Subject: Small camera quadcopter for our flying courses

Hello,

We supply schools and clubs that teach people to fly by video goggles in sports halls. We need a ducted micro quadcopter with a forward-looking camera, ready built. We expect to take 400 a year. It should cost us no more than about €70 each, with the cell but without radio or goggles, and that has to work from the first year.

It must fit a 130 x 130 mm compartment in our cases, seen from above, and weigh no more than 65 g ready to fly. On top of that it should carry 5 g at the lens, for a filter or a marker. Our charging rota allows for 4.5 minutes of hovering per charge, at an average of about 24 W.

Our chargers take single 3.7 V lithium cells with BT2.0 plugs. The goggles receive at 5.8 GHz, where we may send with 25 mW, and the picture must hold across a 40 m hall. The pilots' radios work at 2.4 GHz.

Beginners fly into things. The propellers must not touch a wall or a person that the craft bumps from the side. It should survive a fall from a table, 0.75 m, onto a hall floor. When something does break, an instructor must be able to change a motor or the whole body at the hall, without a soldering iron. Halls reach 30 °C in summer, and lessons run one charge after another.

Please tell us what you would propose, and where you see risks.

Kind regards,
Purchasing, flying course supplies

## Design

## What the hall asks of four small rotors

Motors, cell and camera unit take about 21, 16 and 4.5 g. With some 8 g of frame and 7.5 g for board, propellers, leads and mount, the craft flies at 57 g.

The worst steady load is the extra 5 g at the lens. The camera, 4.5 g at 25 mm ahead of the centre, and the payload, 5 g at 33 mm, move the balance point forward by (4.5 × 25 + 5 × 33) / 62 = 4.5 mm. With rotors 32 mm fore and aft, each front one then lifts 62 × (32 + 4.5) / 64 / 2 = 17.7 gf. The other hard cases are the fall, 0.057 × 9.81 × 0.75 = 0.42 J, and the heat of motors that fly charge after charge.

## Propellers as large as the board allows

A larger propeller needs less power, so I try 55 mm first. With the same flare its duct is 62.4 mm over the lip. Even with no clearance in the 130 mm compartment, that leaves 5 mm between lips, and a 20 mm wide control board, which has to go in from above, finds only 27 mm of clear length between the four lips. The electronics need 34 mm.

With 45.6 mm propellers the ducts are 53 mm over the lip, on a 64 mm square, and the frame is 117 mm each way. The 20 x 34 mm board now fits once its rear corners are cut.

The throat is 45.8 mm, so a propeller running there would have 0.1 mm at its tips. It turns higher up, in the flare, where the gap is at least 1.8 mm. That costs some thrust but tolerates a bent blade or an oval print.

## Direct drive, and the torque it leaves

Brushless motors would give more margin, but each needs six switches and its own commutation. A brushed motor needs one switch and a diode, which suits €70. I choose 8.5 x 20 mm coreless motors with the propeller pressed on the 1 mm shaft, and no gears. Motors on a diagonal turn alike, so that their reactions cancel.

I expect 25 gf at 30,000 rpm and 2.5 A. At 0.6 mN m per ampere, less 0.24 A of friction, that is 1.36 mN m. The loaded front rotor needs 17.7 / 25 of it, 0.96 mN m, against 1.0 rated and 1.4 peak. The motor's two bronze bushes guide the shaft, and its thrust washer takes the 0.25 N of pull.

## One printed frame

A frame mould at an assumed €15,000 would put €37.50 on each craft in the first year. A plate with separate ducts would need screws and their mass. So ducts, motor sleeves, bridges and deck are one filament print. It is printed lips down: lips and bridges share one level and start on the bed, and tree supports carry deck, vanes and sleeves.

PLA softens at 55 to 60 °C, and I estimate 70 °C at the motors. ABS would stand that, but I estimate that a frame of it absorbs only 0.14 J of the fall's 0.42 J. The frame is therefore PA12, which is tougher.

Duct walls are 0.5 mm. Three vanes, 1 mm wide and leaning about 40°, carry each sleeve. Four bridges, 1.2 mm thick and 5 mm deep, join the ducts. The deck is only 0.8 mm thick, so ribs above and rails below turn its edges into beams 5.6 mm deep.

## Sleeves that grip, guard and land

Each sleeve is also a landing foot. The can stands on a ledge above a well 2.2 mm deep, in which its leads turn outward, so that the craft doesn't land on them. A slit collar of 8.4 mm bore springs onto the 8.5 mm can, and a small barb stands over its shoulder. A fingernail bends the barb aside.

Two windows, 5.4 mm wide, show the can. One meets the lead slot, so a motor's plug passes through the window and its wires drop into the slot.

## Cell below, board above

On top, the cell would cover every plug on the control board and, behind the camera, reach over the rear ducts. Below the deck it uses the height that the motors need anyway. A 600 mAh cell of 57 x 18 x 9 mm lies between rails 18.4 mm apart and corner posts 57.6 mm apart. A rubber band on four pegs holds it, 10 mm above the floor.

The control board lies on 2 mm foam, which keeps vibration from its gyroscope. Pushing a plug in presses the board onto ribs 0.2 mm below it; pulling one lifts it against a lip and a catch 0.2 mm above. In flight it touches only the foam.

## A camera that gives way

Camera, transmitter and antenna come as one tuned unit, which saves radio work on 400 craft. Its 7.9 mm neck snaps from above into a printed fork with a 7.6 mm mouth, so a crash can lever it out. The lower edges of its boards stand 0.2 mm over the duct lips, which stop it from rolling. The antenna's lobes start over 20 mm above the propellers.

The fork's tongue sits in a pocket that is open below, with a dab of hot melt, and can be pushed out.

## Blades that must be moulded

At 30,000 rpm a blade of about 0.09 g, centred 13 mm out, pulls with 0.00009 × 0.013 × 3,142² = 12 N. Its edges are about 0.5 mm thick. I don't trust printed layers with that, so the propellers are injection moulded in PA6, with one mould for each hand and 800 shots a year from each.

## Leads and current

Hover takes 4 × 1.5 A for the motors and 0.5 A for the rest: 6.5 A, or 24 W. Bursts reach 12 A, within the BT2.0 plug's 15 A peak. Motor plugs are rated 3 A. A clip on the rear face of the rear bridge takes the pull on the supply lead; there it starts on the printer's bed with the lips.

No motor has its own fuse, and a blocked one could overheat and burn someone before the gyroscope senses it or the pilot disarms the craft. At 30,000 rpm a motor makes 0.0006 × 3,142 = 1.9 V itself, so its winding has about (3.7 - 1.9) / 2.5 = 0.7 Ω. Blocked, it takes about 5 A, twice what it takes when turning. The control board therefore measures each motor's current, and switches all four off when one takes over 1.5 times its usual current at that throttle for 0.3 s. In that time the winding, 0.78 g of copper, warms by 5 × 3.7 × 0.3 / (0.78 × 0.385) = 18 K. Trials must show that spooling up doesn't trip it.

## Building and mending it

Motors go in first, plug and lead ahead. Then come the foam pads and receiver. The supply lead is soldered to the control board, which goes in with its front edge under the lip and its rear pressed past the catch. The lead is then laid over the rear bridge and pressed into its clip. Plugs, camera mount and camera follow. The motors are tested before the propellers go on; cell and band come last.

To change a frame, everything unplugs, unhooks, unsnaps, peels off or pushes out. Between the deck and the rear bridge the supply lead's socket couldn't follow, and the lead would have to be unsoldered. It therefore runs over the bridge, and lifts out with the control board. A can must be held through the windows when its propeller is pulled, because I estimate that the propeller grips harder than the sleeve does.

## Check against the brief

- **130 mm in plan:** met, 117 x 117 mm.
- **65 g:** met, 57 g from the mass budget and under 60 g with the guards.
- **5 g payload:** to be tested. Expected lift is 100 gf, less what the guards cost, for 62 g, or up to 65 g with them.
- **4.5 minutes at 24 W:** to be tested. It takes 6.5 A × 0.075 h = 0.49 Ah, 81% of the cell, and somewhat more with the guards.
- **3.7 V cell, BT2.0, 5.8 GHz at 25 mW:** met.
- **2.4 GHz radio:** met for the band; whether the pilots' radios share the receiver's protocol is to be tested.
- **Picture across 40 m:** to be tested.
- **Side bumps:** met for a wall, missed for a person. Blade tips run 3.7 mm inside the lips. Fingers can still reach in from above, and the blades' leading edges stand slightly over the lips. Each duct needs a clip-on guard over its mouth, clear of the camera and its lead. Its shape has to be worked out, because the camera's boards reach over the front mouths, 0.2 mm above the lips, and the lead's plug hangs over the rear right one; bar spacing and lost lift have to be tested. At 0.7 g each, guards would bring the loaded front rotor to (17.7 + 0.7) / 25 × 1.36 = 1.0 mN m, all of its rated torque, so they must weigh less and cost hardly any lift.
- **Fall from 0.75 m:** missed until drops show otherwise. In ABS the frame would absorb an estimated 0.14 J, a fall of 0.25 m. With payload and guards, 57 + 5 + 3 = 65 g, it must take 0.065 × 9.81 × 0.75 / 0.14 = 3.4 times as much. PA12 is tougher but less stiff, above all at the motors' 70 °C; drops must show whether that is enough, and hot runs whether the collars still grip. Until then a hard floor may crack the frame. If it does, duct walls, vanes and bridges must become thicker, within the 5 g that the guards leave below 65 g. The guards already leave the loaded front rotors hardly any rated torque, so this may take stronger motors too, and flight time must be worked out again.
- **Motor changed without soldering:** met; its lead ends in a plug that passes through the sleeve's window, and collar and barb let go by hand.
- **Body changed without soldering:** met; the supply lead unclips from the rear bridge and moves to the new frame with the control board.
- **Lessons at 30 °C:** motor temperature to be tested, with guards and payload.
- **€70:** not costed. Parts, printing and assembly have to be priced before release, with the moulds spread over the first year's 400 craft. Brushed motors, the printed frame, the stock camera unit and the absence of screws serve it; the two propeller moulds, the guards and the current sensing work against it.

One weak spot remains. The camera's lead loops about 3 mm above the front right propeller, held only by its own stiffness, and a knock could push it into the blades. Dressing it with care isn't enough: it needs a clip, on the frame or on that duct's guard, that holds it clear.

The model that follows doesn't have the guards or this clip yet. They hold up its release, and so do the drops and the pricing.

design.py (build123d, millimetres) builds the pieces and their assembly, and ends with product, the parts list, where each made piece names the folder of its shop programs. Its other words: bodies: what moves as one, the first standing still; joins: how the copies of a body hold; joints: a tree, each at 0 in the pose drawn; cables: drawn only; order: each copy with the way it comes from, and how far; show: about six seconds of the product at work; in_place: wound, tied or threaded where it sits; yearly: how many are made in a year; spec: the ratings, loads, sizes and flows of such a product; turn: leaves its place by turning; drives: what moves each axis; tools: tool points with their payload; balances: it walks, flies, swims or balances. Part 1 of 2:

FILE: design.py
"""QX90: a printed, ducted micro quadcopter with a camera. It looks along -y; its left side is +x."""
import math

from build123d import *


# Rotors: name, side in x, side in y, hand (1 is anticlockwise from above), angle of the first blade
MOTOR_AT = 32
ROTORS = [("front left", 1, -1, -1, 87), ("rear left", 1, 1, 1, 73), ("rear right", -1, 1, -1, 81), ("front right", -1, -1, 1, 44)]

# Frame: ducts
DUCT_BOTTOM, FLARE_START, DUCT_TOP = 19, 21.2, 27.4
THROAT_R, MOUTH_R, LIP_R, LIP_LAND, DUCT_WALL = 22.9, 25.8, 26.5, 0.4, 0.5
VANES, VANE_LEAN, VANE_WIDTH, VANE_TOP, VANE_BLEND = 3, 3, 1, 22.6, 0.8
BRIDGE_WALL, BRIDGE_DEPTH, BRIDGE_BLEND = 1.2, 5, 1
LIP_BACKING, LIP_BACKING_ARC = 1.2, 40  # the lip is deeper where the front or the rear bridge bears on it

# Frame: motor sleeves
SLEEVE_D, PAD_CHAMFER = 9.7, 2.4
SLEEVE_TOP = 23.6  # level with the barb, so that the two start as one ring on the supports
SLEEVE_BORE = 8.4  # the slit collar springs onto the 8.5 mm can of an 8520 motor
SLEEVE_RELIEF = 8.7  # below the collar the can is free
SLIT_WIDTH, SLIT_ANGLE = 0.5, 34  # lets a bore grip as it comes off the printer
BARB_R, BARB_PLAY, BARB_ARC = 3.9, 0.2, 24  # on the collar's free end, over the can's shoulder
WINDOW_WIDTH, WINDOW_BOTTOM, WINDOW_TOP, WINDOW_ANGLE = 5.4, 5.6, 15.8, 120
PAD_FLOOR, MOTOR_SEAT, PAD_WELL_D, PAD_FLOOR_D = 0.6, 2.8, 7.5, 4.2  # the can stands on a ledge over a well in which its leads turn
LEAD_SLOT, LEAD_ANGLE = 2.8, 125

# Frame: deck
DECK_WIDTH, DECK_LENGTH, DECK_THICK, WING_SPAN, WAIST, WING_SWEEP = 20.2, 57.6, 0.8, 48, 26, 2
DECK_TOP = DUCT_BOTTOM + DECK_THICK
RIB_WIDTH, RIB_TOP = 0.9, 21.6  # the side ribs stand just under the control board, and take the push on its sockets
RAIL_LENGTH, RAIL_DEPTH = 48, 3  # below the deck the side ribs go on as rails beside the cell
STOP_GAP, STOP_THICK, STOP_DEPTH = 11, 1.8, 4  # a post at each corner of the deck stops the cell lengthwise
DECK_SPINE, FRONT_WINDOW, FRONT_WINDOW_Y = 8, (4.4, 10.5), -21.2  # under the control board the deck is closed, to shield the cell
REAR_WINDOW, REAR_WINDOW_Y = (16, 6), 22.6  # frees the rear fence to spring
FENCE_WALL, FENCE_PLAY, FENCE_RETURN = 0.8, 0.2, 2.5  # a fence round each end of the control board locates it
LIP_WIDTH, LIP_OVER, LIP_HEIGHT, CATCH_WIDTH, CATCH_OVER = 16, 0.6, 0.8, 5, 0.5  # the board goes under a lip in front and a catch behind
GRIP_AT, GRIP_WALL, GRIP_MOUTH, GRIP_HEIGHT = (-0.7, 33.9), 1, 1.2, 1.5  # a clip behind the rear bridge takes the pull on the supply lead
PEG_D, PEG_PITCH, PEG_TIP, PEG_HOOK, HOOK_HEIGHT = 2, 6.6, 13.3, 0.7, 2.4
PEG_Z = DUCT_BOTTOM + PEG_D / 2 + 0.1
TONGUE_WIDTH, TONGUE_THICK, TONGUE_PLAY, POCKET_WALL = 9.4, 2.6, 0.1, 0.8  # pocket for the camera mount, open below

# Camera mount
FORK_WIDTH, FORK_THICK, FORK_TOP, FORK_FOOT = 12.4, 3, 37, 1.4
FORK_BORE, FORK_MOUTH, FORK_LEAD_IN = 7.8, 7.6, 0.3  # the camera's 7.9 mm neck snaps in through the mouth, and stays pinched
FORK_FRONT = -MOTOR_AT - BRIDGE_WALL / 2
FORK_REAR = FORK_FRONT + BRIDGE_WALL + TONGUE_PLAY + TONGUE_THICK

# Propeller
PROP_Z, PROP_R, BLADES = 23.4, 22.8, 3
HUB_D, HUB_HEIGHT, HUB_BAND, HUB_TAPER = 3.1, 5.2, 2.8, 0.05
PROP_BORE, PROP_GRIP, PROP_FLATS = 1.2, 0.97, 3  # flats in the bore grip the 1 mm shaft, and give way into its round corners
PROP_LEAD_IN, PROP_VENT = 0.4, 0.6
BLADE_LEVEL, BLADE_RISE = 2.8, 0.7
BLADE_WIDTH, BLADE_ROOT, LEAD_SHOULDER, TRAIL_SHOULDER, TIP_CORNER = 5.7, 2.2, 6.5, 4, 1.9
BLADE_ANGLES = [(0, 30), (6, 27), (12, 21), (18, 16.5), (24, 13.5)]  # radius, angle
BLADE_THICK, BLADE_EDGE, BLADE_CAMBER = 0.75, 0.4, 0.2
SECTION_WIDTH = 6.8

# Motor, 8520 coreless, sold clockwise and anticlockwise
MOTOR_D, MOTOR_LENGTH, CAN_WALL, CAN_SHOULDER = 8.5, 20, 0.35, 0.4
CAN_HOLE_D, CAN_HOLE_AT = 1, 2.5
SHAFT_D, SHAFT_OUT = 1, 5
CAP_FLANGE, CAP_HEIGHT, CAP_ROOM_D = 0.6, 2.5, 6.4
LEAD_PITCH, LEAD_BEND = 2, 1.8  # the leads leave the cap along the axis
COMMUTATOR_D, COMMUTATOR_Z, SEGMENTS = 1.6, 1, 5
BRUSH_Z, BRUSH_SIZE, BRUSH_POST_AT = 1.3, (3, 0.1, 0.8), 2.2
DISC_Z, DISC_THICK, DISC_HUB_D, DISC_HUB = 3, 0.8, 2.2, 1.6
WINDING_D, WINDING_BORE, WINDING_LENGTH = 7.4, 6.6, 15
MAGNET_D, MAGNET_Z, MAGNET_LENGTH = 6.2, 5.4, 12.5
TUBE_D, TUBE_Z, PEDESTAL_D = 2.4, 4.8, 3.6
BUSH_D, BUSH_LENGTH, BUSH_BORE = 1.8, 1.5, 1.03
WASHER_THICK = 0.15

# Control board, on foam tape
TAPE_THICK, TAPE_CORNER = 2, 1
BOARD_TAPE, RECEIVER_TAPE = (DECK_SPINE, 25), (DECK_SPINE, 9)
BOARD_WIDTH, BOARD_FRONT, BOARD_REAR, BOARD_THICK, BOARD_CORNER = 20, -14, 20, 1, (2, 3.5)
BOARD_Z = DECK_TOP + TAPE_THICK
BOARD_TOP = BOARD_Z + BOARD_THICK
MOTOR_SOCKETS = [(7.1, 7.2, 90), (7.1, 12.6, 90), (-7.1, 12.6, -90), (-7.1, 7.2, -90)]  # x, y, turn; in the order of ROTORS
CAMERA_SOCKET, RECEIVER_SOCKET = (-5, 18, 180), (4.3, 18, 180)
SUPPLY_PADS, SUPPLY_HOLE = [(-0.7, 18.2), (-0.7, 15.4)], 1.2  # plus, minus
USB_AT, USB_LEGS, USB_SLOT = (-6.8, -0.6), [(1.075, 2.8, 1.2), (1.075, -2.8, 1.2), (-1.075, 0, 1.6)], 0.5  # upright Molex 105133
SERVICE_PADS_AT, SERVICE_PADS, SERVICE_PITCH, SERVICE_HOLE = (8.4, 2.8), 5, 2, 0.8

# Molex Pico-EZmate 78171 sockets and 78172 plugs for the motors, 1.2 mm pitch: pressed in from above, the wires leave level
EZ_PITCH, EZ_SIZE, EZ_OFFSET, EZ_WALL, EZ_FLOOR = 1.2, (4.2, 4.5, 1.4), -0.27, 0.45, 0.25
EZ_MATED, EZ_NECK, EZ_WIRE_Z = 1.55, 2.4, 0.9

# Molex PicoBlade 53047 sockets and 51021 plugs for camera and receiver, 1.25 mm pitch
PIN_PITCH, PIN_D, PIN_HOLE, PIN_TAIL = 1.25, 0.32, 0.5, 2.2
SOCKET_END, SOCKET_DEPTH, SOCKET_HEIGHT, SOCKET_OFFSET, SOCKET_WALL = 1.5, 3.2, 4.2, 0.45, 0.45
PLUG_NOSE, PLUG_HEAD, PLUG_KEY = 3.2, 1.2, 0.7
PLUG_TOP = BOARD_TOP + SOCKET_HEIGHT + PLUG_HEAD
INLINE_LENGTH, INLINE_AT, INLINE_TURN = 6, (-20.4, 5.8, 31.4), -27

# Receiver, under the camera
RECEIVER_SIZE, RECEIVER_Y = (11, 11, 0.8), -21

# Cell, 1S 600 mAh, at its largest, under the deck
CELL_WIDTH, CELL_LENGTH, CELL_THICK, CELL_EDGE, CELL_HEAD = 18, 57, 9, 2, 5
CELL_Y, CELL_Z = (DECK_LENGTH - CELL_LENGTH) / 2, DUCT_BOTTOM - CELL_THICK
BAND_D = 1.5
SUPPLY_SIZE, SUPPLY_WALL, SUPPLY_PITCH = (3.6, 6.2), 0.5, 2
SUPPLY_SOCKET, SUPPLY_NOSE, SUPPLY_HEAD = 8.5, 3.5, 6.5
SUPPLY_AT = (12.8, 19, 14.4)

# Wires, over their insulation
MOTOR_WIRE, CAMERA_WIRE, SUPPLY_WIRE, SIGNAL_WIRE, AERIAL_WIRE, TWIST_PITCH = 0.6, 1.1, 1.6, 0.55, 0.5, 18

LENS_Z, CAMERA_Y = 34.1, -26  # the boards' lower edges stand just over the ducts' lips, which stop the camera from rolling
CAMERA_WIDTH, CAMERA_HEIGHT, CAMERA_THICK, BOARD_GAP = 18, 13, 0.8, 3.4
TRANSMITTER_Y = CAMERA_Y + CAMERA_THICK + BOARD_GAP
HOLDER_SIDE, HOLDER_BASE, HOLDER_ROOM, NECK_D, NECK_END = 10, 2.6, 8.6, 7.9, 6.2
LENS_THREAD, LENS_PITCH, LENS_SHANK, FOCUS_TRAVEL = 7, 0.35, 4, 0.6  # M7 x 0.35 board lens
LENS_HEAD_D, LENS_HEAD, GLASS_D, GLASS_SEAT = 9.8, 2.2, 5, 1.2
LENS_Y = CAMERA_Y - NECK_END - FOCUS_TRAVEL
HEADERS, HEADER_PITCH, HEADER_HOLE, HEADER_PIN, HEADER_OUT = [(-7.6, 5), (7.6, -5)], 1.27, 0.65, 0.4, 1.3
LEAD_PADS, LEAD_HOLE = [(-7.7, -1.6), (-7.7, -3.6)], 0.8  # plus, minus
BUTTON_AT, BUTTON_SIZE, KNOB_SIZE = (5.2, 4.6), (4.7, 3.5, 1.65), (2, 1, 1)
CAPACITOR_AT, CAPACITOR_SIZE, INDUCTOR_AT, INDUCTOR_D, INDUCTOR_HEIGHT = (6.3, 4.7), (1.6, 3.2, 1.6), (7.8, 0.4), 2, 1.2
CHIP_PARTS, CHIP_PART_SIZE = [(-8.4, 1.8), (-7.5, 1.8), (-6.6, 1.8)], (0.5, 1, 0.4)
DISPLAY_AT, DISPLAY_SIZE, RADIO_AT, RADIO_SIZE = (5.2, 2.5), (5.8, 8, 2.6), (-2.9, -0.8), (6, 6, 0.9)
ANTENNA_X, TAB_WIDTH, TAB_HEIGHT = -1, 5.8, 4.5

# Its antenna: four skew lobes of one wavelength at 5.8 GHz, between two beads of solder on a 50 ohm coaxial stem
ANTENNA_Z, LOBES, LOBE_R, LOBE_REACH, LOBE_TILT, LOBE_TURN = 52.2, 4, 15.2, 13.8, 41, 47
LOBE_BULGE, LOBE_ARC, WIRE_D, WIRE_BEND = 0.75, 13, 0.9, 1.2
SCREEN_BEAD_D, CORE_BEAD_D, CORE_BEAD_Z = 3.8, 2.8, 3.8
SCREEN_D, DIELECTRIC_D, CORE_D = 1.6, 1.3, 0.5
SCREEN_FOOT, CORE_FOOT = LENS_Z + 8.5, LENS_Z + 6.7
SHRINK_D, SHRINK_Z, SHRINK_LENGTH = 2, 45.2, 5
ANTENNA_Y = TRANSMITTER_Y - SCREEN_D / 2

ON_BASE = (Align.CENTER, Align.CENTER, Align.MIN)
HANGING = (Align.CENTER, Align.CENTER, Align.MAX)


def vane_plan(shift):
    """A level section of a vane, which widens into the sleeve and into the duct's wall."""
    root_r, tip_r = (SLEEVE_D + SLEEVE_RELIEF) / 4, THROAT_R + DUCT_WALL / 2
    with BuildLine() as outline:
        ends = []
        for side in (1, -1):
            flank, spread = shift + side * VANE_WIDTH / 2, shift + side * (VANE_WIDTH / 2 + VANE_BLEND)
            root, tip = ((math.sqrt(r * r - spread * spread), spread) for r in (root_r, tip_r))
            inner, outer = (root[0] + 2 * VANE_BLEND, flank), (tip[0] - 2 * VANE_BLEND, flank)
            TangentArc(inner, root, tangent=(-1, 0))
            Line(inner, outer)
            TangentArc(outer, tip, tangent=(1, 0))
            ends.append((root, tip))
        Line(ends[0][0], ends[1][0])
        Line(ends[0][1], ends[1][1])
    return Face(outline.wire())


def duct_unit():
    """The rear left duct with its vanes and motor sleeve, about the motor's axis."""
    with BuildPart() as duct:
        with BuildSketch(Plane.XZ):
            with BuildLine():
                Polyline((THROAT_R, FLARE_START), (THROAT_R, DUCT_BOTTOM), (THROAT_R + DUCT_WALL, DUCT_BOTTOM), (THROAT_R + DUCT_WALL, FLARE_START))
                TangentArc((THROAT_R + DUCT_WALL, FLARE_START), (LIP_R, DUCT_TOP - LIP_LAND), tangent=(0, 1))
                Polyline((LIP_R, DUCT_TOP - LIP_LAND), (LIP_R, DUCT_TOP), (MOUTH_R, DUCT_TOP))
                TangentArc((THROAT_R, FLARE_START), (MOUTH_R, DUCT_TOP), tangent=(0, 1))
            make_face()
        revolve(axis=Axis.Z)
        with BuildSketch(Plane.XZ.rotated((0, 0, 180 - LIP_BACKING_ARC / 2))):
            outer, top = LIP_R - 0.05, DUCT_TOP - LIP_LAND / 2
            Polygon((outer, top), (outer - 0.25, top), (outer - 1.45, top - LIP_BACKING - 0.3), (outer, DUCT_TOP - LIP_BACKING), align=None)
        revolve(axis=Axis.Z, revolution_arc=LIP_BACKING_ARC)
        # Vanes lean the way the propeller turns
        with BuildPart(mode=Mode.PRIVATE) as vane:
            loft([Pos(0, 0, DUCT_BOTTOM) * vane_plan(-VANE_LEAN / 2), Pos(0, 0, VANE_TOP) * vane_plan(VANE_LEAN / 2)], ruled=True)
        with PolarLocations(0, VANES):
            add(vane.part)
        # Sleeve with its landing pad
        Cylinder(SLEEVE_D / 2, SLEEVE_TOP, align=ON_BASE)
        chamfer(duct.edges().sort_by(Axis.Z)[0], PAD_CHAMFER)
        with BuildSketch(Plane.XZ):
            Polygon((0, PAD_FLOOR), (PAD_FLOOR_D / 2, PAD_FLOOR), (PAD_WELL_D / 2, MOTOR_SEAT), (SLEEVE_RELIEF / 2, MOTOR_SEAT), (SLEEVE_RELIEF / 2, WINDOW_TOP - 0.4),
                    (SLEEVE_BORE / 2, WINDOW_TOP), (SLEEVE_BORE / 2, SLEEVE_TOP - 0.6), (SLEEVE_BORE / 2 + 0.15, SLEEVE_TOP), (0, SLEEVE_TOP), align=None)
        revolve(axis=Axis.Z, mode=Mode.SUBTRACT)
        # The barb has a lead-in above and is square below: a fingernail bends it aside to let the motor out
        with BuildSketch(Plane.XZ.rotated((0, 0, SLIT_ANGLE))):
            under, back = MOTOR_SEAT + MOTOR_LENGTH + BARB_PLAY, (SLEEVE_D + SLEEVE_RELIEF) / 4
            Polygon((BARB_R, under), (back, under), (back, SLEEVE_TOP), (BARB_R + 0.3, SLEEVE_TOP), (BARB_R, SLEEVE_TOP - 0.3), align=None)
        revolve(axis=Axis.Z, revolution_arc=BARB_ARC)
        with Locations((0, 0, WINDOW_TOP - 1)):
            Box(SLEEVE_D, SLIT_WIDTH, SLEEVE_TOP, rotation=(0, 0, SLIT_ANGLE), align=(Align.MIN, Align.CENTER, Align.MIN), mode=Mode.SUBTRACT)
        with Locations((0, 0, WINDOW_BOTTOM)):
            Box(2 * SLEEVE_D, WINDOW_WIDTH, WINDOW_TOP - WINDOW_BOTTOM, rotation=(0, 0, -WINDOW_ANGLE), align=ON_BASE, mode=Mode.SUBTRACT)
        with Locations((0, 0, PAD_FLOOR)):
            Box(SLEEVE_D, LEAD_SLOT, WINDOW_BOTTOM, rotation=(0, 0, -LEAD_ANGLE), align=(Align.MIN, Align.CENTER, Align.MIN), mode=Mode.SUBTRACT)
    return duct.part


def bridge_plan(duct_r):
    """A level section of a bridge along x, which widens into the two ducts; duct_r is their radius at that level."""
    with BuildSketch() as plan:
        Rectangle(MOTOR_AT, BRIDGE_WALL)
        with GridLocations(2 * MOTOR_AT, 0, 2, 1):
            Circle(duct_r)
        fillet(plan.vertices().filter_by_position(Axis.X, -MOTOR_AT / 2, MOTOR_AT / 2), BRIDGE_BLEND)
        Rectangle(MOTOR_AT, BRIDGE_WALL + 1.6 * BRIDGE_BLEND, mode=Mode.INTERSECT)
    return plan.face()


def round_board(gap):
    """The control board's outline, larger by the gap."""
    with BuildSketch() as plan:
        Polygon(*control_outline(), align=None)
        offset(amount=gap, kind=Kind.INTERSECTION)
    return plan.sketch


def make_frame():
    fence_top, pocket_front = BOARD_TOP + FENCE_PLAY + LIP_HEIGHT, FORK_FRONT + BRIDGE_WALL
    with BuildPart() as frame:
        # Deck, whose wings run between the ducts to the ends of the inboard vanes
        with BuildSketch(Plane.XY.offset(DUCT_BOTTOM)):
            Rectangle(WING_SPAN, DECK_LENGTH)
            with PolarLocations(0, 2):
                inner, outer = (DECK_WIDTH / 2, WAIST / 2), (WING_SPAN / 2, WAIST / 2 - WING_SWEEP)
                Polygon(inner, (inner[0], -inner[1]), (outer[0], -outer[1]), outer, align=None, mode=Mode.SUBTRACT)
            with Locations((0, FRONT_WINDOW_Y)), GridLocations(DECK_SPINE + FRONT_WINDOW[0] + 0.4, 0, 2, 1):
                RectangleRounded(*FRONT_WINDOW, 1.5, mode=Mode.SUBTRACT)
            with Locations((0, REAR_WINDOW_Y)):
                RectangleRounded(*REAR_WINDOW, 0.5, mode=Mode.SUBTRACT)
        extrude(amount=DECK_THICK)
        # Ribs along the sides
        with BuildSketch(Plane.XY.offset(DUCT_BOTTOM)):
            with GridLocations(DECK_WIDTH - RIB_WIDTH, 0, 2, 1):
                Rectangle(RIB_WIDTH, DECK_LENGTH)
        extrude(amount=RIB_TOP - DUCT_BOTTOM)
        # Rails and stops round the cell
        for side in (1, -1):
            with BuildSketch(Plane.YZ.offset(side * DECK_WIDTH / 2)):
                with Locations((0, DUCT_BOTTOM)):
                    Trapezoid(RAIL_LENGTH, RAIL_DEPTH, 30, rotation=180, align=(Align.CENTER, Align.MIN))
            extrude(amount=-side * RIB_WIDTH)
        with BuildSketch(Plane.XY.offset(DUCT_BOTTOM - STOP_DEPTH)):
            with GridLocations((DECK_WIDTH + STOP_GAP) / 2, DECK_LENGTH + STOP_THICK, 2, 2):
                Rectangle((DECK_WIDTH - STOP_GAP) / 2, STOP_THICK)
        extrude(amount=STOP_DEPTH + RIB_TOP - DUCT_BOTTOM)
        # Fences round the ends of the control board, with the lip and the catch that keep it down
        with BuildSketch(Plane.XY.offset(DECK_TOP)):
            add(round_board(FENCE_PLAY + FENCE_WALL))
            add(round_board(FENCE_PLAY), mode=Mode.SUBTRACT)
            with Locations((0, (BOARD_FRONT + BOARD_REAR) / 2)):
                Rectangle(WING_SPAN, BOARD_REAR - BOARD_FRONT - 2 * FENCE_RETURN, mode=Mode.SUBTRACT)
        extrude(amount=fence_top - DECK_TOP)
        with Locations((0, BOARD_FRONT - FENCE_PLAY, fence_top)):
            Box(LIP_WIDTH, FENCE_PLAY + LIP_OVER, LIP_HEIGHT, align=(Align.CENTER, Align.MIN, Align.MAX))
        with BuildSketch(Plane.YZ):
            root, tip, under = BOARD_REAR + FENCE_PLAY, BOARD_REAR - CATCH_OVER, fence_top - LIP_HEIGHT
            Polygon((tip, under), (root, under), (root, fence_top), (tip, under + 0.2), align=None)
        extrude(amount=CATCH_WIDTH / 2, both=True)
        # Bridges from lip to lip
        with BuildPart(mode=Mode.PRIVATE) as bridge:
            loft([Pos(0, MOTOR_AT, DUCT_TOP) * bridge_plan(LIP_R), Pos(0, MOTOR_AT, DUCT_TOP - BRIDGE_DEPTH) * bridge_plan(THROAT_R + DUCT_WALL)], ruled=True)
        with PolarLocations(0, 4):
            add(bridge.part)
        # Clip on the rear bridge's rear face for the supply lead, open to the rear
        with BuildSketch(Plane.XY.offset(DUCT_TOP)):
            with Locations(GRIP_AT):
                SlotCenterToCenter(SUPPLY_WIRE, SUPPLY_WIRE + 2 * GRIP_WALL)
                SlotCenterToCenter(SUPPLY_WIRE, SUPPLY_WIRE, mode=Mode.SUBTRACT)
                Rectangle(GRIP_MOUTH, SUPPLY_WIRE + GRIP_WALL, align=(Align.CENTER, Align.MIN), mode=Mode.SUBTRACT)
        extrude(amount=-GRIP_HEIGHT)
        # Pocket behind the front bridge for the camera mount's tongue; its rear wall runs from duct to duct and stands on the deck
        room = (TONGUE_WIDTH + 2 * TONGUE_PLAY, TONGUE_THICK + 2 * TONGUE_PLAY)
        with Locations((0, pocket_front, DUCT_TOP)):
            Box(room[0] + 2 * POCKET_WALL, room[1], BRIDGE_DEPTH, align=(Align.CENTER, Align.MIN, Align.MAX))
            with Locations((0, room[1])):
                Box(DECK_WIDTH, POCKET_WALL, DUCT_TOP - DUCT_BOTTOM, align=(Align.CENTER, Align.MIN, Align.MAX))
            Box(*room, BRIDGE_DEPTH, align=(Align.CENTER, Align.MIN, Align.MAX), mode=Mode.SUBTRACT)
        # All of these end within the ducts' walls
        with BuildPart(mode=Mode.PRIVATE) as airway:
            with BuildSketch(Plane.XZ):
                with BuildLine():
                    Polyline((MOUTH_R + DUCT_WALL / 2, DUCT_TOP), (0, DUCT_TOP), (0, 0), (THROAT_R + DUCT_WALL / 2, 0), (THROAT_R + DUCT_WALL / 2, FLARE_START))
                    TangentArc((THROAT_R + DUCT_WALL / 2, FLARE_START), (MOUTH_R + DUCT_WALL / 2, DUCT_TOP), tangent=(0, 1))
                make_face()
            revolve(axis=Axis.Z)
        with GridLocations(2 * MOTOR_AT, 2 * MOTOR_AT, 2, 2):
            add(airway.part, mode=Mode.SUBTRACT)
        rear_left = Pos(MOTOR_AT, MOTOR_AT) * duct_unit()
        rear_right = rear_left.mirror(Plane.YZ)
        add([rear_left, rear_right, rear_left.mirror(Plane.XZ), rear_right.mirror(Plane.XZ)])
        # Pegs for the cell's band, each with a hook
        for side in (1, -1):
            with BuildSketch(Plane.YZ.offset(side * (DECK_WIDTH / 2 - RIB_WIDTH / 2))):
                with Locations((PEG_PITCH / 2, PEG_Z), (-PEG_PITCH / 2, PEG_Z)):
                    Circle(PEG_D / 2)
            extrude(amount=side * (PEG_TIP - DECK_WIDTH / 2 + RIB_WIDTH / 2))
            with Locations(*[(side * (PEG_TIP - PEG_HOOK / 2), way * PEG_PITCH / 2, PEG_Z) for way in (1, -1)]):
                Box(PEG_HOOK, 1, HOOK_HEIGHT, align=ON_BASE)
    return frame.part


def make_camera_mount():
    """A fork into which the camera's neck snaps from above, and from which a crash levers it before the tongue breaks; its origin is the neck's axis on the rear face."""
    foot, top = DUCT_TOP - LENS_Z, FORK_TOP - LENS_Z
    with BuildPart() as mount:
        with BuildSketch() as fork:
            with Locations((0, foot)):
                Rectangle(FORK_WIDTH, top - foot, align=(Align.CENTER, Align.MIN))
            Circle(FORK_BORE / 2, mode=Mode.SUBTRACT)
            Rectangle(FORK_MOUTH, top, align=(Align.CENTER, Align.MIN), mode=Mode.SUBTRACT)
            chamfer(fork.vertices().group_by(Axis.Y)[-1].filter_by_position(Axis.X, -FORK_BORE / 2, FORK_BORE / 2), FORK_LEAD_IN)
        extrude(amount=FORK_THICK)
        # The foot covers the front bridge
        with BuildSketch(Plane.YZ):
            Polygon((foot, FORK_THICK), (foot + FORK_FOOT, FORK_THICK), (foot, FORK_REAR - FORK_FRONT), align=None)
        extrude(amount=FORK_WIDTH / 2, both=True)
        with BuildSketch() as tongue:
            with Locations((0, foot)):
                Rectangle(TONGUE_WIDTH, BRIDGE_DEPTH, align=(Align.CENTER, Align.MAX))
            chamfer(tongue.vertices().group_by(Axis.Y)[0], 0.6)
        extrude(amount=TONGUE_THICK)
    return mount.part


def blade_line(radius, angle, hand, crown, edge):
    """Trailing, middle and leading point of a line across the blade, lifted by crown and edge."""
    level, half = BLADE_LEVEL + BLADE_RISE * radius / PROP_R, SECTION_WIDTH / 2
    rise = half * math.tan(math.radians(angle))
    return (-hand * half, level - rise - BLADE_CAMBER + edge), (0, level + crown / math.cos(math.radians(angle))), (hand * half, level + rise - BLADE_CAMBER + edge)


def blade_plan(hand):
    """A blade from above, along +x."""
    half = hand * BLADE_WIDTH / 2
    root = hand * BLADE_ROOT / 2
    with BuildSketch() as plan:
        corners = [(0, -root), (HUB_D / 3, -root), (TRAIL_SHOULDER, -half), (PROP_R + 1, -half), (PROP_R + 1, half), (LEAD_SHOULDER, half), (HUB_D / 3, root), (0, root)]
        Polygon(*corners[::hand], align=None)
        Circle(PROP_R, mode=Mode.INTERSECT)
        fillet(plan.vertices().filter_by_position(Axis.X, PROP_R - 1, PROP_R - 0.05), TIP_CORNER)
        fillet(plan.vertices().filter_by_position(Axis.X, TRAIL_SHOULDER, LEAD_SHOULDER), 3)
    return plan.sketch


def hub_bore():
    """The bore ends in a shoulder, which stops on the shaft's tip and keeps the hub clear of the motor."""
    with BuildPart() as bore:
        with BuildSketch():
            Circle(PROP_BORE / 2)
            RegularPolygon(PROP_GRIP / 2, PROP_FLATS, major_radius=False, mode=Mode.INTERSECT)
        extrude(amount=MOTOR_SEAT + MOTOR_LENGTH + SHAFT_OUT - PROP_Z)
        Cone(PROP_BORE / 2 + 0.15, PROP_GRIP / 2 - 0.02, PROP_LEAD_IN, align=ON_BASE)
        Cylinder(PROP_VENT / 2, HUB_HEIGHT, align=ON_BASE)
    return bore.part


def propeller(hand):
    with BuildPart() as blade:
        for radius, angle in BLADE_ANGLES:
            upper, lower = (blade_line(radius, angle, hand, way * BLADE_THICK / 2, way * BLADE_EDGE / 2) for way in (1, -1))
            with BuildSketch(Plane.YZ.offset(radius)):
                with BuildLine():
                    ThreePointArc(*upper)
                    Line(upper[2], lower[2])
                    ThreePointArc(*lower[::-1])
                    Line(lower[0], upper[0])
                make_face()
        loft()
        extrude(blade_plan(hand), HUB_HEIGHT + 1, dir=(0, 0, 1), mode=Mode.INTERSECT)
    with BuildPart() as prop:
        with BuildSketch(Plane.XZ):
            Polygon((0, 0), (HUB_D / 2 - HUB_TAPER, 0), (HUB_D / 2, BLADE_LEVEL - HUB_BAND / 2), (HUB_D / 2, BLADE_LEVEL + HUB_BAND / 2), (HUB_D / 2 - HUB_TAPER, HUB_HEIGHT), (0, HUB_HEIGHT), align=None)
        revolve(axis=Axis.Z)
        with PolarLocations(0, BLADES):
            add(blade.part)
        add(hub_bore(), mode=Mode.SUBTRACT)
    return prop.part


def make_propeller_cw():
    return propeller(-1)


def make_propeller_ccw():
    return propeller(1)


def ring(outside, bore, bottom, height):
    with BuildPart() as part:
        with BuildSketch(Plane.XY.offset(bottom)):
            Circle(outside / 2)
            Circle(bore / 2, mode=Mode.SUBTRACT)
        extrude(amount=height)
    return part.part


def make_motor_can():
    """All parts of the motor but the bushes have their origin under its cap."""
    with BuildPart() as can:
        with Locations((0, 0, CAP_FLANGE)):
            Cylinder(MOTOR_D / 2, MOTOR_LENGTH - CAP_FLANGE, align=ON_BASE)
            fillet(can.edges().sort_by(Axis.Z)[-1], CAN_SHOULDER)
            Cylinder(MOTOR_D / 2 - CAN_WALL, MOTOR_LENGTH - CAP_FLANGE - CAN_WALL, align=ON_BASE, mode=Mode.SUBTRACT)
        Hole(TUBE_D / 2)
        with PolarLocations(CAN_HOLE_AT, 2):
            Hole(CAN_HOLE_D / 2)
    return can.part


def make_motor_tube():
    with BuildPart() as tube:
        add(ring(TUBE_D, BUSH_D, TUBE_Z, MOTOR_LENGTH - TUBE_Z))
        add(ring(PEDESTAL_D, BUSH_D, MAGNET_Z + MAGNET_LENGTH, MOTOR_LENGTH - CAN_WALL - MAGNET_Z - MAGNET_LENGTH))
    return tube.part


def make_motor_magnet():
    return ring(MAGNET_D, TUBE_D, MAGNET_Z, MAGNET_LENGTH)


def make_motor_bush():
    return ring(BUSH_D, BUSH_BORE, 0, BUSH_LENGTH)


def motor_cap(hand):
    with BuildPart() as cap:
        Cylinder(MOTOR_D / 2 - 0.05, CAP_FLANGE, align=ON_BASE)
        add(ring(MOTOR_D - 2 * CAN_WALL, CAP_ROOM_D, CAP_FLANGE, CAP_HEIGHT - CAP_FLANGE))
        with BuildSketch(Plane.XY.offset(CAP_FLANGE)):
            with PolarLocations(0, 2):
                with Locations((BRUSH_POST_AT, hand * COMMUTATOR_D / 2)):
                    Rectangle(1.2, 1, align=(Align.MIN, Align.CENTER))
        extrude(amount=CAP_HEIGHT - CAP_FLANGE)
    return cap.part


def make_motor_cap():
    return motor_cap(-1)


def make_motor_cap_ccw():
    return motor_cap(1)


def motor_brush(hand):
    """It trails on the commutator, in the way that its motor is sold to turn."""
    with BuildPart() as brush:
        with Locations((BRUSH_POST_AT, hand * (COMMUTATOR_D + BRUSH_SIZE[1]) / 2, BRUSH_Z)):
            Box(*BRUSH_SIZE, align=(Align.MAX, Align.CENTER, Align.MIN))
    return brush.part


def make_motor_brush():
    return motor_brush(-1)


def make_motor_brush_ccw():
    return motor_brush(1)


def make_motor_shaft():
    with BuildPart() as shaft:
        with Locations((0, 0, CAP_FLANGE + 0.05)):
            Cylinder(SHAFT_D / 2, MOTOR_LENGTH + SHAFT_OUT - CAP_FLANGE - 0.05, align=ON_BASE)
        chamfer(shaft.edges().filter_by(GeomType.CIRCLE), 0.15)
    return shaft.part


def make_motor_winding():
    return ring(WINDING_D, WINDING_BORE, DISC_Z, WINDING_LENGTH)


def make_motor_disc():
    with BuildPart() as disc:
        add(ring(WINDING_BORE, SHAFT_D, DISC_Z, DISC_THICK))
        add(ring(DISC_HUB_D, SHAFT_D, DISC_Z, DISC_HUB))
        with PolarLocations(WINDING_BORE / 3, SEGMENTS):
            Hole(0.5)
    return disc.part


def make_motor_commutator():
    with BuildPart() as commutator:
        add(ring(COMMUTATOR_D, SHAFT_D, COMMUTATOR_Z, DISC_Z - COMMUTATOR_Z))
        with PolarLocations(COMMUTATOR_D / 2, SEGMENTS):
            Box(0.3, 0.1, DISC_Z, align=ON_BASE, mode=Mode.SUBTRACT)
    return commutator.part


def make_motor_washer():
    return ring(DISC_HUB_D, SHAFT_D, DISC_Z + DISC_HUB, WASHER_THICK)


def tape(size):
    with BuildPart() as pad:
        with BuildSketch():
            RectangleRounded(*size, TAPE_CORNER)
        extrude(amount=TAPE_THICK)
    return pad.part


def make_board_tape():
    return tape(BOARD_TAPE)


def make_receiver_tape():
    return tape(RECEIVER_TAPE)


def pin_row(ways, pitch=PIN_PITCH):
    return [(k - (ways - 1) / 2) * pitch for k in range(ways)]


def socket_pins(place, ways):
    x, y, turn = place
    return [(x + s * math.cos(math.radians(turn)), y + s * math.sin(math.radians(turn))) for s in pin_row(ways)]


def control_outline():
    """The rear corners are cut to pass the ducts' lips."""
    side = [(BOARD_WIDTH / 2, BOARD_FRONT), (BOARD_WIDTH / 2, BOARD_REAR - BOARD_CORNER[1]), (BOARD_WIDTH / 2 - BOARD_CORNER[0], BOARD_REAR)]
    return side + [(-x, y) for x, y in side[::-1]]


def make_control_board():
    with BuildPart() as board:
        with BuildSketch():
            Polygon(*control_outline(), align=None)
            with Locations(*socket_pins(CAMERA_SOCKET, 2), *socket_pins(RECEIVER_SOCKET, 3)):
                Circle(PIN_HOLE / 2, mode=Mode.SUBTRACT)
            with Locations(*SUPPLY_PADS):
                Circle(SUPPLY_HOLE / 2, mode=Mode.SUBTRACT)
            with Locations(*[(SERVICE_PADS_AT[0], SERVICE_PADS_AT[1] - k * SERVICE_PITCH) for k in range(SERVICE_PADS)]):
                Circle(SERVICE_HOLE / 2, mode=Mode.SUBTRACT)
            for x, y, length in USB_LEGS:
                with Locations((USB_AT[0] + x, USB_AT[1] + y)):
                    SlotOverall(length, USB_SLOT, rotation=90, mode=Mode.SUBTRACT)
        extrude(amount=BOARD_THICK)
    return board.part


def ez_nose(grip=0):
    """The plan of a motor plug; the neck through which its wires leave keys it."""
    with BuildSketch() as nose:
        with Locations((0, EZ_OFFSET)):
            Rectangle(EZ_SIZE[0] - 2 * EZ_WALL + grip, EZ_SIZE[1] - 2 * EZ_WALL)
            Rectangle(EZ_NECK, EZ_SIZE[1] / 2, align=(Align.CENTER, Align.MAX))
    return nose.sketch


def make_motor_socket():
    with BuildPart() as housing:
        with Locations((0, EZ_OFFSET)):
            Box(*EZ_SIZE, align=ON_BASE)
        with Locations(*[(x, EZ_OFFSET + EZ_SIZE[1] / 2) for x in pin_row(2, EZ_PITCH)]):
            Box(0.3, 0.4, 0.15, align=ON_BASE)  # solder tails
        extrude(Pos(0, 0, EZ_FLOOR) * ez_nose(), EZ_MATED, mode=Mode.SUBTRACT)
    return housing.part


def make_motor_plug():
    """Its origin is its socket's."""
    with BuildPart() as housing:
        extrude(Pos(0, 0, EZ_FLOOR) * ez_nose(grip=0.03), EZ_MATED - EZ_FLOOR)
    return housing.part


def socket_width(ways):
    return (ways - 1) * PIN_PITCH + 2 * SOCKET_END


def plug_nose(ways):
    """The section of a plug's nose, with the rib that keys it."""
    with BuildSketch() as nose:
        with Locations((0, SOCKET_OFFSET)):
            Rectangle(socket_width(ways) - 2 * SOCKET_WALL, SOCKET_DEPTH - 2 * SOCKET_WALL)
            Rectangle(PLUG_KEY, SOCKET_DEPTH / 2, align=(Align.CENTER, Align.MIN))
    return nose.sketch


def socket(ways, height, tail):
    with BuildPart() as housing:
        with Locations((0, SOCKET_OFFSET)):
            Box(socket_width(ways), SOCKET_DEPTH, height, align=ON_BASE)
        extrude(Pos(0, 0, height) * plug_nose(ways), -PLUG_NOSE, mode=Mode.SUBTRACT)
        with Locations(*[(x, 0, -tail) for x in pin_row(ways)]):
            Cylinder(PIN_D / 2, tail + height - 1, align=ON_BASE)
    return housing.part


def plug(ways):
    """Its origin lies in the socket's mouth."""
    with BuildPart() as housing:
        with Locations((0, SOCKET_OFFSET)):
            Box(socket_width(ways), SOCKET_DEPTH, PLUG_HEAD, align=ON_BASE)
        extrude(plug_nose(ways), -PLUG_NOSE)
        with Locations(*[(x, 0) for x in pin_row(ways)]):
            Cylinder(PIN_D / 2, PLUG_NOSE, align=HANGING, mode=Mode.SUBTRACT)
    return housing.part


def make_socket():
    return socket(2, SOCKET_HEIGHT, PIN_TAIL)


def make_receiver_socket():
    return socket(3, SOCKET_HEIGHT, PIN_TAIL)


def make_inline_socket():
    return socket(2, INLINE_LENGTH, 0)


def make_plug():
    return plug(2)


def make_receiver_plug():
    return plug(3)


def make_receiver():
    with BuildPart() as receiver:
        Box(*RECEIVER_SIZE, align=ON_BASE)
        with Locations((0, 0, RECEIVER_SIZE[2])):
            with Locations((-2.5, -2.5), (2.5, -2.5)):
                Box(4, 4, 0.9, align=ON_BASE)  # radio chip and processor
            with Locations((-3, 2)):
                Box(3.2, 2.5, 0.7, align=ON_BASE)  # crystal
    return receiver.part


def make_cell():
    """The pouch, and in front of it the taped head over its tabs."""
    with BuildPart() as cell:
        with BuildSketch(Plane.XZ.offset(-CELL_LENGTH / 2)):
            RectangleRounded(CELL_WIDTH, CELL_THICK, CELL_EDGE, align=(Align.CENTER, Align.MIN))
        extrude(amount=CELL_LENGTH - CELL_HEAD)
        fillet(cell.faces().filter_by(Axis.Y).edges(), 0.5)
        with BuildSketch(Plane.XZ.offset(CELL_LENGTH / 2)):
            with Locations((0, CELL_THICK / 2)):
                RectangleRounded(CELL_WIDTH - 1.2, CELL_THICK - 1.2, CELL_EDGE - 0.6)
        extrude(amount=-CELL_HEAD)
    return cell.part


def make_band():
    """As fitted: over the pegs of one side, twice under the cell, and over the cell's lead and the pegs of the other."""
    hug = BAND_D / 2 - 0.05
    x_low, x_top = CELL_WIDTH / 2 + hug, PEG_TIP - PEG_HOOK - BAND_D / 2 - 0.1
    y, low, top = (PEG_PITCH + PEG_D) / 2 + hug, CELL_Z - hug, PEG_Z + PEG_D / 2 + hug
    bare = [(x_low, low, CELL_EDGE + hug + 0.4), (x_top, top, PEG_D / 2 + hug)]  # corners from below: x, z, radius
    over_lead = [(x_low - 0.5, low, CELL_EDGE + hug), (x_top - 0.2, SUPPLY_AT[2] - SUPPLY_WIRE, SUPPLY_WIRE), bare[1]]
    with BuildPart() as band:
        for side, corners in ((1, over_lead), (-1, bare)):
            with BuildLine() as path:
                FilletPolyline((0, -y, low), *[(side * x, -y, z) for x, z, _ in corners], *[(side * x, y, z) for x, z, _ in corners[::-1]], (0, y, low),
                               radius=[r for _, _, r in corners + corners[::-1]])
            with BuildSketch(Plane((0, -y, low), z_dir=(1, 0, 0))):
                Circle(BAND_D / 2)
            sweep(path=path.wire())
    return band.part


def supply_nose(grip=0):
    with BuildSketch(Plane.XZ) as nose:
        Rectangle(SUPPLY_SIZE[0] - 2 * SUPPLY_WALL + grip, SUPPLY_SIZE[1] - 2 * SUPPLY_WALL + grip)
        chamfer(nose.vertices().group_by(Axis.X)[-1], 0.7)  # keys it against the wrong way round
    return nose.sketch


def make_supply_socket():
    with BuildPart() as housing:
        Box(SUPPLY_SIZE[0], SUPPLY_SOCKET, SUPPLY_SIZE[1], align=(Align.CENTER, Align.MIN, Align.CENTER))
        chamfer(housing.edges().filter_by(Axis.Y), 0.3)
        extrude(supply_nose(), SUPPLY_NOSE, dir=(0, 1, 0), mode=Mode.SUBTRACT)
    return housing.part


def make_supply_plug():
    with BuildPart() as housing:
        Box(SUPPLY_SIZE[0] - 0.4, SUPPLY_HEAD, SUPPLY_SIZE[1] - 0.4, align=(Align.CENTER, Align.MAX, Align.CENTER))
        chamfer(housing.edges().filter_by(Axis.Y), 0.3)
        extrude(supply_nose(grip=0.03), SUPPLY_NOSE, dir=(0, 1, 0))
    return housing.part


def camera_outline():
    w, h = CAMERA_WIDTH / 2, CAMERA_HEIGHT / 2
    return [(-w, h), (-w, -h), (w, -h), (w, h)]


def transmitter_outline():
    h, left, right = CAMERA_HEIGHT / 2, ANTENNA_X - TAB_WIDTH / 2, ANTENNA_X + TAB_WIDTH / 2
    return camera_outline() + [(right + 1, h), (right, h + 1), (right, h + TAB_HEIGHT), (left, h + TAB_HEIGHT), (left, h + 1), (left - 1, h)]


def header_pins():
    return [(x + s, y + t) for x, y in HEADERS for s in pin_row(2, HEADER_PITCH) for t in pin_row(2, HEADER_PITCH)]


def make_camera_board():
    with BuildPart() as board:
        with BuildSketch():
            Polygon(*camera_outline(), align=None)
            with Locations(*header_pins()):
                Circle(HEADER_HOLE / 2, mode=Mode.SUBTRACT)
        extrude(amount=CAMERA_THICK)
    return board.part


def make_transmitter_board():
    with BuildPart() as board:
        with BuildSketch():
            Polygon(*transmitter_outline(), align=None)
            with Locations(*header_pins()):
                Circle(HEADER_HOLE / 2, mode=Mode.SUBTRACT)
            with Locations(*LEAD_PADS):
                Circle(LEAD_HOLE / 2, mode=Mode.SUBTRACT)
        extrude(amount=CAMERA_THICK)
        with Locations(RADIO_AT):
            Box(*RADIO_SIZE, align=HANGING)
    return board.part


def make_header():
    with BuildPart() as header:
        Box(2 * HEADER_PITCH, 2 * HEADER_PITCH, BOARD_GAP, align=ON_BASE)
        with Locations((0, 0, -HEADER_OUT)), GridLocations(HEADER_PITCH, HEADER_PITCH, 2, 2):
            Cylinder(HEADER_PIN / 2, BOARD_GAP + 2 * HEADER_OUT, align=ON_BASE)
    return header.part


def make_channel_button():
    with BuildPart() as button:
        Box(*BUTTON_SIZE, align=ON_BASE)
        with GridLocations(BUTTON_SIZE[0], 1.7, 2, 2):
            Box(1.6, 0.6, 0.15, align=ON_BASE)
    return button.part


def make_button_knob():
    with BuildPart() as knob:
        with Locations((0, BUTTON_SIZE[1] / 2, BUTTON_SIZE[2] / 2)):
            Box(*KNOB_SIZE, align=(Align.CENTER, Align.MIN, Align.CENTER))
    return knob.part


def make_camera_capacitor():
    with BuildPart() as capacitor:
        Box(*CAPACITOR_SIZE, align=ON_BASE)
        chamfer(capacitor.edges().group_by(Axis.Z)[-1], 0.2)
    return capacitor.part


def make_camera_inductor():
    with BuildPart() as inductor:
        Cylinder(INDUCTOR_D / 2, INDUCTOR_HEIGHT, align=ON_BASE)
    return inductor.part


def make_chip_part():
    with BuildPart() as chip:
        Box(*CHIP_PART_SIZE, align=ON_BASE)
    return chip.part


def make_channel_display():
    with BuildPart() as display:
        Box(*DISPLAY_SIZE, align=HANGING)
    return display.part


def make_lens_holder():
    with BuildPart() as holder:
        with BuildSketch():
            RectangleRounded(HOLDER_SIDE, HOLDER_SIDE, 0.8)
        extrude(amount=HOLDER_BASE)
        Cylinder(NECK_D / 2, NECK_END, align=ON_BASE)
        Box(HOLDER_ROOM, HOLDER_ROOM, HOLDER_BASE - 0.7, align=ON_BASE, mode=Mode.SUBTRACT)
        Hole(LENS_THREAD / 2)
    return holder.part


def make_lens():
    """Its origin lies under the head."""
    with BuildPart() as lens:
        with BuildSketch(Plane.XZ):
            r, seat = LENS_HEAD_D / 2, LENS_HEAD - GLASS_SEAT
            Polygon((1, -LENS_SHANK), (LENS_THREAD / 2, -LENS_SHANK), (LENS_THREAD / 2, 0), (r, 0), (r, LENS_HEAD - 0.3), (r - 0.3, LENS_HEAD), (r - 0.9, LENS_HEAD),
                    (r - 1.1, LENS_HEAD - 0.3), (GLASS_D / 2, LENS_HEAD - 0.5), (GLASS_D / 2, seat), (1, seat), align=None)
        revolve(axis=Axis.Z)
    return lens.part


def make_lens_glass():
    with BuildPart() as glass:
        with BuildSketch(Plane.XZ):
            with BuildLine():
                Polyline((0, LENS_HEAD), (0, LENS_HEAD - GLASS_SEAT), (GLASS_D / 2, LENS_HEAD - GLASS_SEAT), (GLASS_D / 2, LENS_HEAD - 0.6))
                TangentArc((0, LENS_HEAD), (GLASS_D / 2, LENS_HEAD - 0.6), tangent=(1, 0))
            make_face()
        revolve(axis=Axis.Z)
    return glass.part


def solder_beads():
    with BuildPart() as beads:
        Sphere(SCREEN_BEAD_D / 2)
        with Locations((0, 0, CORE_BEAD_Z)):
            Sphere(CORE_BEAD_D / 2)
    return beads.part


def make_antenna_stem():
    """Coaxial cable, with a bead of solder on its screen and one on its core; its origin lies level with the lobes' lower arms."""
    screen_foot, core_foot = SCREEN_FOOT - ANTENNA_Z, CORE_FOOT - ANTENNA_Z
    with BuildPart() as stem:
        Cylinder(SCREEN_D / 2, -screen_foot, align=HANGING)
        with Locations((0, 0, screen_foot - 0.5)):
            Cylinder(DIELECTRIC_D / 2, CORE_BEAD_Z - screen_foot, align=ON_BASE)
        with Locations((0, 0, core_foot)):
            Cylinder(CORE_D / 2, -core_foot, align=ON_BASE)
            Box(CORE_D, SCREEN_D / 2, CORE_D, align=(Align.CENTER, Align.MIN, Align.MIN))  # the core, turned down to its pad
        add(solder_beads())
    return stem.part


def make_stem_sleeve():
    return ring(SHRINK_D, SCREEN_D, 0, SHRINK_LENGTH)


def make_antenna_lobe():
    """Out from the screen's bead, round an arc that leans, and back into the core's."""
    across, up = LOBE_REACH * math.cos(math.radians(LOBE_TILT)), LOBE_REACH * math.sin(math.radians(LOBE_TILT))
    with BuildPart() as lobe:
        with BuildLine() as path:
            FilletPolyline((0, 0, 0), (LOBE_R, 0, 0), Vector(LOBE_R, across, up) * LOBE_BULGE, (0, across, up), (0, 0, CORE_BEAD_Z), radius=[WIRE_BEND, LOBE_ARC, WIRE_BEND])
        with BuildSketch(Plane.YZ):
            Circle(WIRE_D / 2)
        sweep(path=path.wire())
        add(solder_beads(), mode=Mode.SUBTRACT)
    return lobe.part


if __name__ == "__main__":
    motors = [Pos(sx * MOTOR_AT, sy * MOTOR_AT, MOTOR_SEAT) * Rot(0, 0, 30 * sx * sy - 90) for _, sx, sy, _, _ in ROTORS]
    cw_motors, ccw_motors = motors[0::2], motors[1::2]
    props = [Pos(sx * MOTOR_AT, sy * MOTOR_AT, PROP_Z) * Rot(0, 0, angle) for _, sx, sy, _, angle in ROTORS]
    sockets = [Pos(x, y, BOARD_TOP) * Rot(0, 0, turn) for x, y, turn in [*MOTOR_SOCKETS, CAMERA_SOCKET, RECEIVER_SOCKET]]
    inline = Pos(INLINE_AT) * Rot(0, 0, INLINE_TURN) * Rot(-90, 0, 0)
    antenna = Pos(ANTENNA_X, ANTENNA_Y, ANTENNA_Z)

    def facing_front(y, x=0, up=0):
        return Pos(x, y, LENS_Z + up) * Rot(90, 0, 0)

    cw, ccw = make_propeller_cw(), make_propeller_ccw()
    can, tube, magnet, bush = make_motor_can(), make_motor_tube(), make_motor_magnet(), make_motor_bush()
    cw_cap, cw_brush, ccw_cap, ccw_brush = make_motor_cap(), make_motor_brush(), make_motor_cap_ccw(), make_motor_brush_ccw()
    shaft, winding, disc, commutator, washer = make_motor_shaft(), make_motor_winding(), make_motor_disc(), make_motor_commutator(), make_motor_washer()
    motor_socket, motor_plug, two_way_plug = make_motor_socket(), make_motor_plug(), make_plug()
    header, chip_part, lobe = make_header(), make_chip_part(), make_antenna_lobe()

    assembly = Compound(children=[
        Location((0, 0, 0)) * make_frame(),  # Frame-1
        props[0] * cw,  # White propeller CW-1
        props[1] * ccw,  # Black propeller CCW-1
        props[2] * cw,  # Black propeller CW-1
        props[3] * ccw,  # White propeller CCW-1
        *[place * can for place in cw_motors],  # Motor can
        *[place * tube for place in cw_motors],  # Motor tube
        *[place * magnet for place in cw_motors],  # Motor magnet
        *[place * Pos(0, 0, z) * bush for place in cw_motors for z in (TUBE_Z, MOTOR_LENGTH - BUSH_LENGTH)],  # Motor bush
        *[place * cw_cap for place in cw_motors],  # Motor cap
        *[place * Rot(0, 0, turn) * cw_brush for place in cw_motors for turn in (0, 180)],  # Motor brush
        *[place * shaft for place in cw_motors],  # Motor shaft
        *[place * winding for place in cw_motors],  # Motor winding
        *[place * disc for place in cw_motors],  # Motor disc
        *[place * commutator for place in cw_motors],  # Motor commutator
        *[place * washer for place in cw_motors],  # Motor washer
        *[place * can for place in ccw_motors],  # Motor can CCW
        *[place * tube for place in ccw_motors],  # Motor tube CCW
        *[place * magnet for place in ccw_motors],  # Motor magnet CCW
        *[place * Pos(0, 0, z) * bush for place in ccw_motors for z in (TUBE_Z, MOTOR_LENGTH - BUSH_LENGTH)],  # Motor bush CCW
        *[place * ccw_cap for place in ccw_motors],  # Motor cap CCW
        *[place * Rot(0, 0, turn) * ccw_brush for place in ccw_motors for turn in (0, 180)],  # Motor brush CCW
        *[place * shaft for place in ccw_motors],  # Motor shaft CCW
        *[place * winding for place in ccw_motors],  # Motor winding CCW
        *[place * disc for place in ccw_motors],  # Motor disc CCW
        *[place * commutator for place in ccw_motors],  # Motor commutator CCW
        *[place * washer for place in ccw_motors],  # Motor washer CCW
        Location((0, 0, DECK_TOP)) * make_board_tape(),  # Board tape-1
        Location((0, 0, BOARD_Z)) * make_control_board(),  # Control board-1
        *[place * motor_socket for place in sockets[:4]],  # Motor socket
        *[place * motor_plug for place in sockets[:4]],  # Motor plug
        sockets[4] * make_socket(),  # Socket-1
        sockets[5] * make_receiver_socket(),  # Receiver socket-1
        *[place * two_way_plug for place in (sockets[4] * Pos(0, 0, SOCKET_HEIGHT), inline * Pos(0, 0, INLINE_LENGTH))],  # Plug
        sockets[5] * Pos(0, 0, SOCKET_HEIGHT) * make_receiver_plug(),  # Receiver plug-1
        inline * make_inline_socket(),  # Inline socket-1
        Location((0, RECEIVER_Y, DECK_TOP)) * make_receiver_tape(),  # Receiver tape-1
        Location((0, RECEIVER_Y, BOARD_Z)) * make_receiver(),  # Receiver-1
        Location((0, CELL_Y, CELL_Z)) * make_cell(),  # Cell-1
        Location((0, 0, 0)) * make_band(),  # Band-1
        Location(SUPPLY_AT) * make_supply_socket(),  # Supply socket-1
        Location(SUPPLY_AT) * make_supply_plug(),  # Supply plug-1
        facing_front(FORK_REAR) * make_camera_mount(),  # Camera mount-1
        facing_front(CAMERA_Y + CAMERA_THICK) * make_camera_board(),  # Camera board-1
        facing_front(TRANSMITTER_Y + CAMERA_THICK) * make_transmitter_board(),  # Transmitter board-1
        *[facing_front(TRANSMITTER_Y, x, up) * header for x, up in HEADERS],  # Header
        facing_front(TRANSMITTER_Y, *BUTTON_AT) * make_channel_button(),  # Channel button-1
        facing_front(TRANSMITTER_Y, *BUTTON_AT) * make_button_knob(),  # Button knob-1
        facing_front(TRANSMITTER_Y + CAMERA_THICK, *DISPLAY_AT) * make_channel_display(),  # Channel display-1
        facing_front(CAMERA_Y, *CAPACITOR_AT) * make_camera_capacitor(),  # Camera capacitor-1
        facing_front(CAMERA_Y, *INDUCTOR_AT) * make_camera_inductor(),  # Camera inductor-1
        *[facing_front(CAMERA_Y, x, up) * chip_part for x, up in CHIP_PARTS],  # Chip part
        facing_front(CAMERA_Y) * make_lens_holder(),  # Lens holder-1
        facing_front(LENS_Y) * make_lens(),  # Lens-1
        facing_front(LENS_Y) * make_lens_glass(),  # Lens glass-1
        antenna * make_antenna_stem(),  # Antenna stem-1
        Location((ANTENNA_X, ANTENNA_Y, SHRINK_Z)) * make_stem_sleeve(),  # Stem sleeve-1
        *[antenna * Rot(0, 0, LOBE_TURN + k * 360 / LOBES) * lobe for k in range(LOBES)],  # Antenna lobe
    ])


def lead(points, d, colour):
    """A wire through points on the frame, each (x, y, z) or, where its direction is set, (x, y, z, direction)."""
    spots = [Vector(p[:3]) for p in points]
    chords = [(b - a).normalized() for a, b in zip(spots, spots[1:])]
    ways = [Vector(p[3]) if len(p) > 3 else before + after for p, before, after in zip(points, [chords[0], *chords], [*chords, chords[-1]])]
    return {"d": d, "finish": f"{colour} plastic", "through": [["frame", [round(v, 2) for v in spot], [round(v, 2) for v in way.normalized()]] for spot, way in zip(spots, ways)]}


UP, DOWN, FORWARD, BACK = (0, 0, 1), (0, 0, -1), (0, -1, 0), (0, 1, 0)
MOTOR_ROUTES = [  # from under each duct up to its socket, in the order of ROTORS
    [(24, -26.8, 3.4), (17.5, -30.5, 6.4), (11.8, -28, 7.4), (11, -21, 8.4), (14.2, -15.5, 11.4), (17, -9, 13.4), (16.2, -1.5, 18.9), (15.2, 3.6, 22.9)],
    [(24.5, 22.5, 5.2), (21.8, 17, 8.9), (19.5, 11, 15.4), (18, 8.5, 23.4), (17.2, 8.8, 29), (14.8, 10.4, 31.4), (12.7, 11.9, 29.4), (12.3, 12.5, 26)],
    [(-24.5, 23, 5.2), (-21.5, 15, 11.4), (-18.8, 8.5, 19.4), (-17, 8.3, 26.4), (-14.4, 9.8, 29.6), (-12.4, 11.7, 28.4), (-12.2, 12.5, 25.8)],
    [(-30.5, -23.5, 5), (-36, -18, 10.4), (-34.5, -10.8, 12.9), (-28, -4.3, 15.4), (-24.5, -1.8, 23.4), (-22.3, -2.5, 32.4), (-20, 0.5, 36.9), (-15.5, 5, 36.9), (-13.6, 6.8, 32), (-12.8, 7.2, 26)],
]


def motor_pair(rotor, route, place):
    """Two twisted wires down from a motor's cap, round in the well and out through the slot in its sleeve, to its plug."""
    _, sx, sy, hand, _ = rotor
    out = Vector(sx * math.cos(math.radians(LEAD_ANGLE)), -sy * math.sin(math.radians(LEAD_ANGLE)))
    side, inward = out.cross(Vector(UP)), Vector(-sx, 0, 0)
    cap = Vector(sx * MOTOR_AT, sy * MOTOR_AT, MOTOR_SEAT) - out * LEAD_BEND / 2
    bend = [(cap + (out * (1 - math.cos(a)) + Vector(DOWN) * math.sin(a)) * LEAD_BEND, out * math.sin(a) + Vector(DOWN) * math.cos(a)) for a in map(math.radians, (0, 30, 60, 90))]
    turned, beside = bend[-1][0], side * (MOTOR_WIRE / 2 + 0.05)
    socket_at = Pos(place[0], place[1], BOARD_TOP + EZ_WIRE_Z) * Rot(0, 0, place[2])
    pins = [(socket_at * Pos(x, EZ_OFFSET - EZ_SIZE[1] / 2)).position for x in pin_row(2, EZ_PITCH)]
    axis = Edge.make_spline([turned + out * 3.5, *map(Vector, route), (pins[0] + pins[1]) / 2], tangents=[out, inward], scale=False)
    turns = round(axis.length / TWIST_PITCH)
    stations, acrosses = [k / (8 * turns) for k in range(8 * turns + 1)], [beside]
    for t in stations[1:]:
        acrosses.append((acrosses[-1] - (axis % t) * acrosses[-1].dot(axis % t)).normalized() * beside.length)
    twist = 360 * turns + acrosses[-1].get_signed_angle(pins[0] - pins[1], inward)  # brings plus, red or white, to pin 1
    offsets = [across.rotate(Axis((0, 0, 0), axis % t), twist * t) for across, t in zip(acrosses, stations)]
    return [lead([*[(*(spot + side * way * LEAD_PITCH / 2), tuple(heading)) for spot, heading in bend],
                  *[tuple(axis @ t + offset * way) for t, offset in zip(stations[:-1], offsets)], (*pin, tuple(inward))], MOTOR_WIRE, colour)
            for way, pin, colour in zip((1, -1), pins, ("red", "dark blue") if hand < 0 else ("white", "black"))]


def inline_pin(k, at):
    """Pin k of the camera lead's plug, so far along it, with the way that the plug points."""
    place = Pos(INLINE_AT) * Rot(0, 0, INLINE_TURN)
    return (*(place * Pos(pin_row(2)[k], at, 0)).position, tuple(Vector(0, 1, 0).rotate(Axis.Z, INLINE_TURN)))
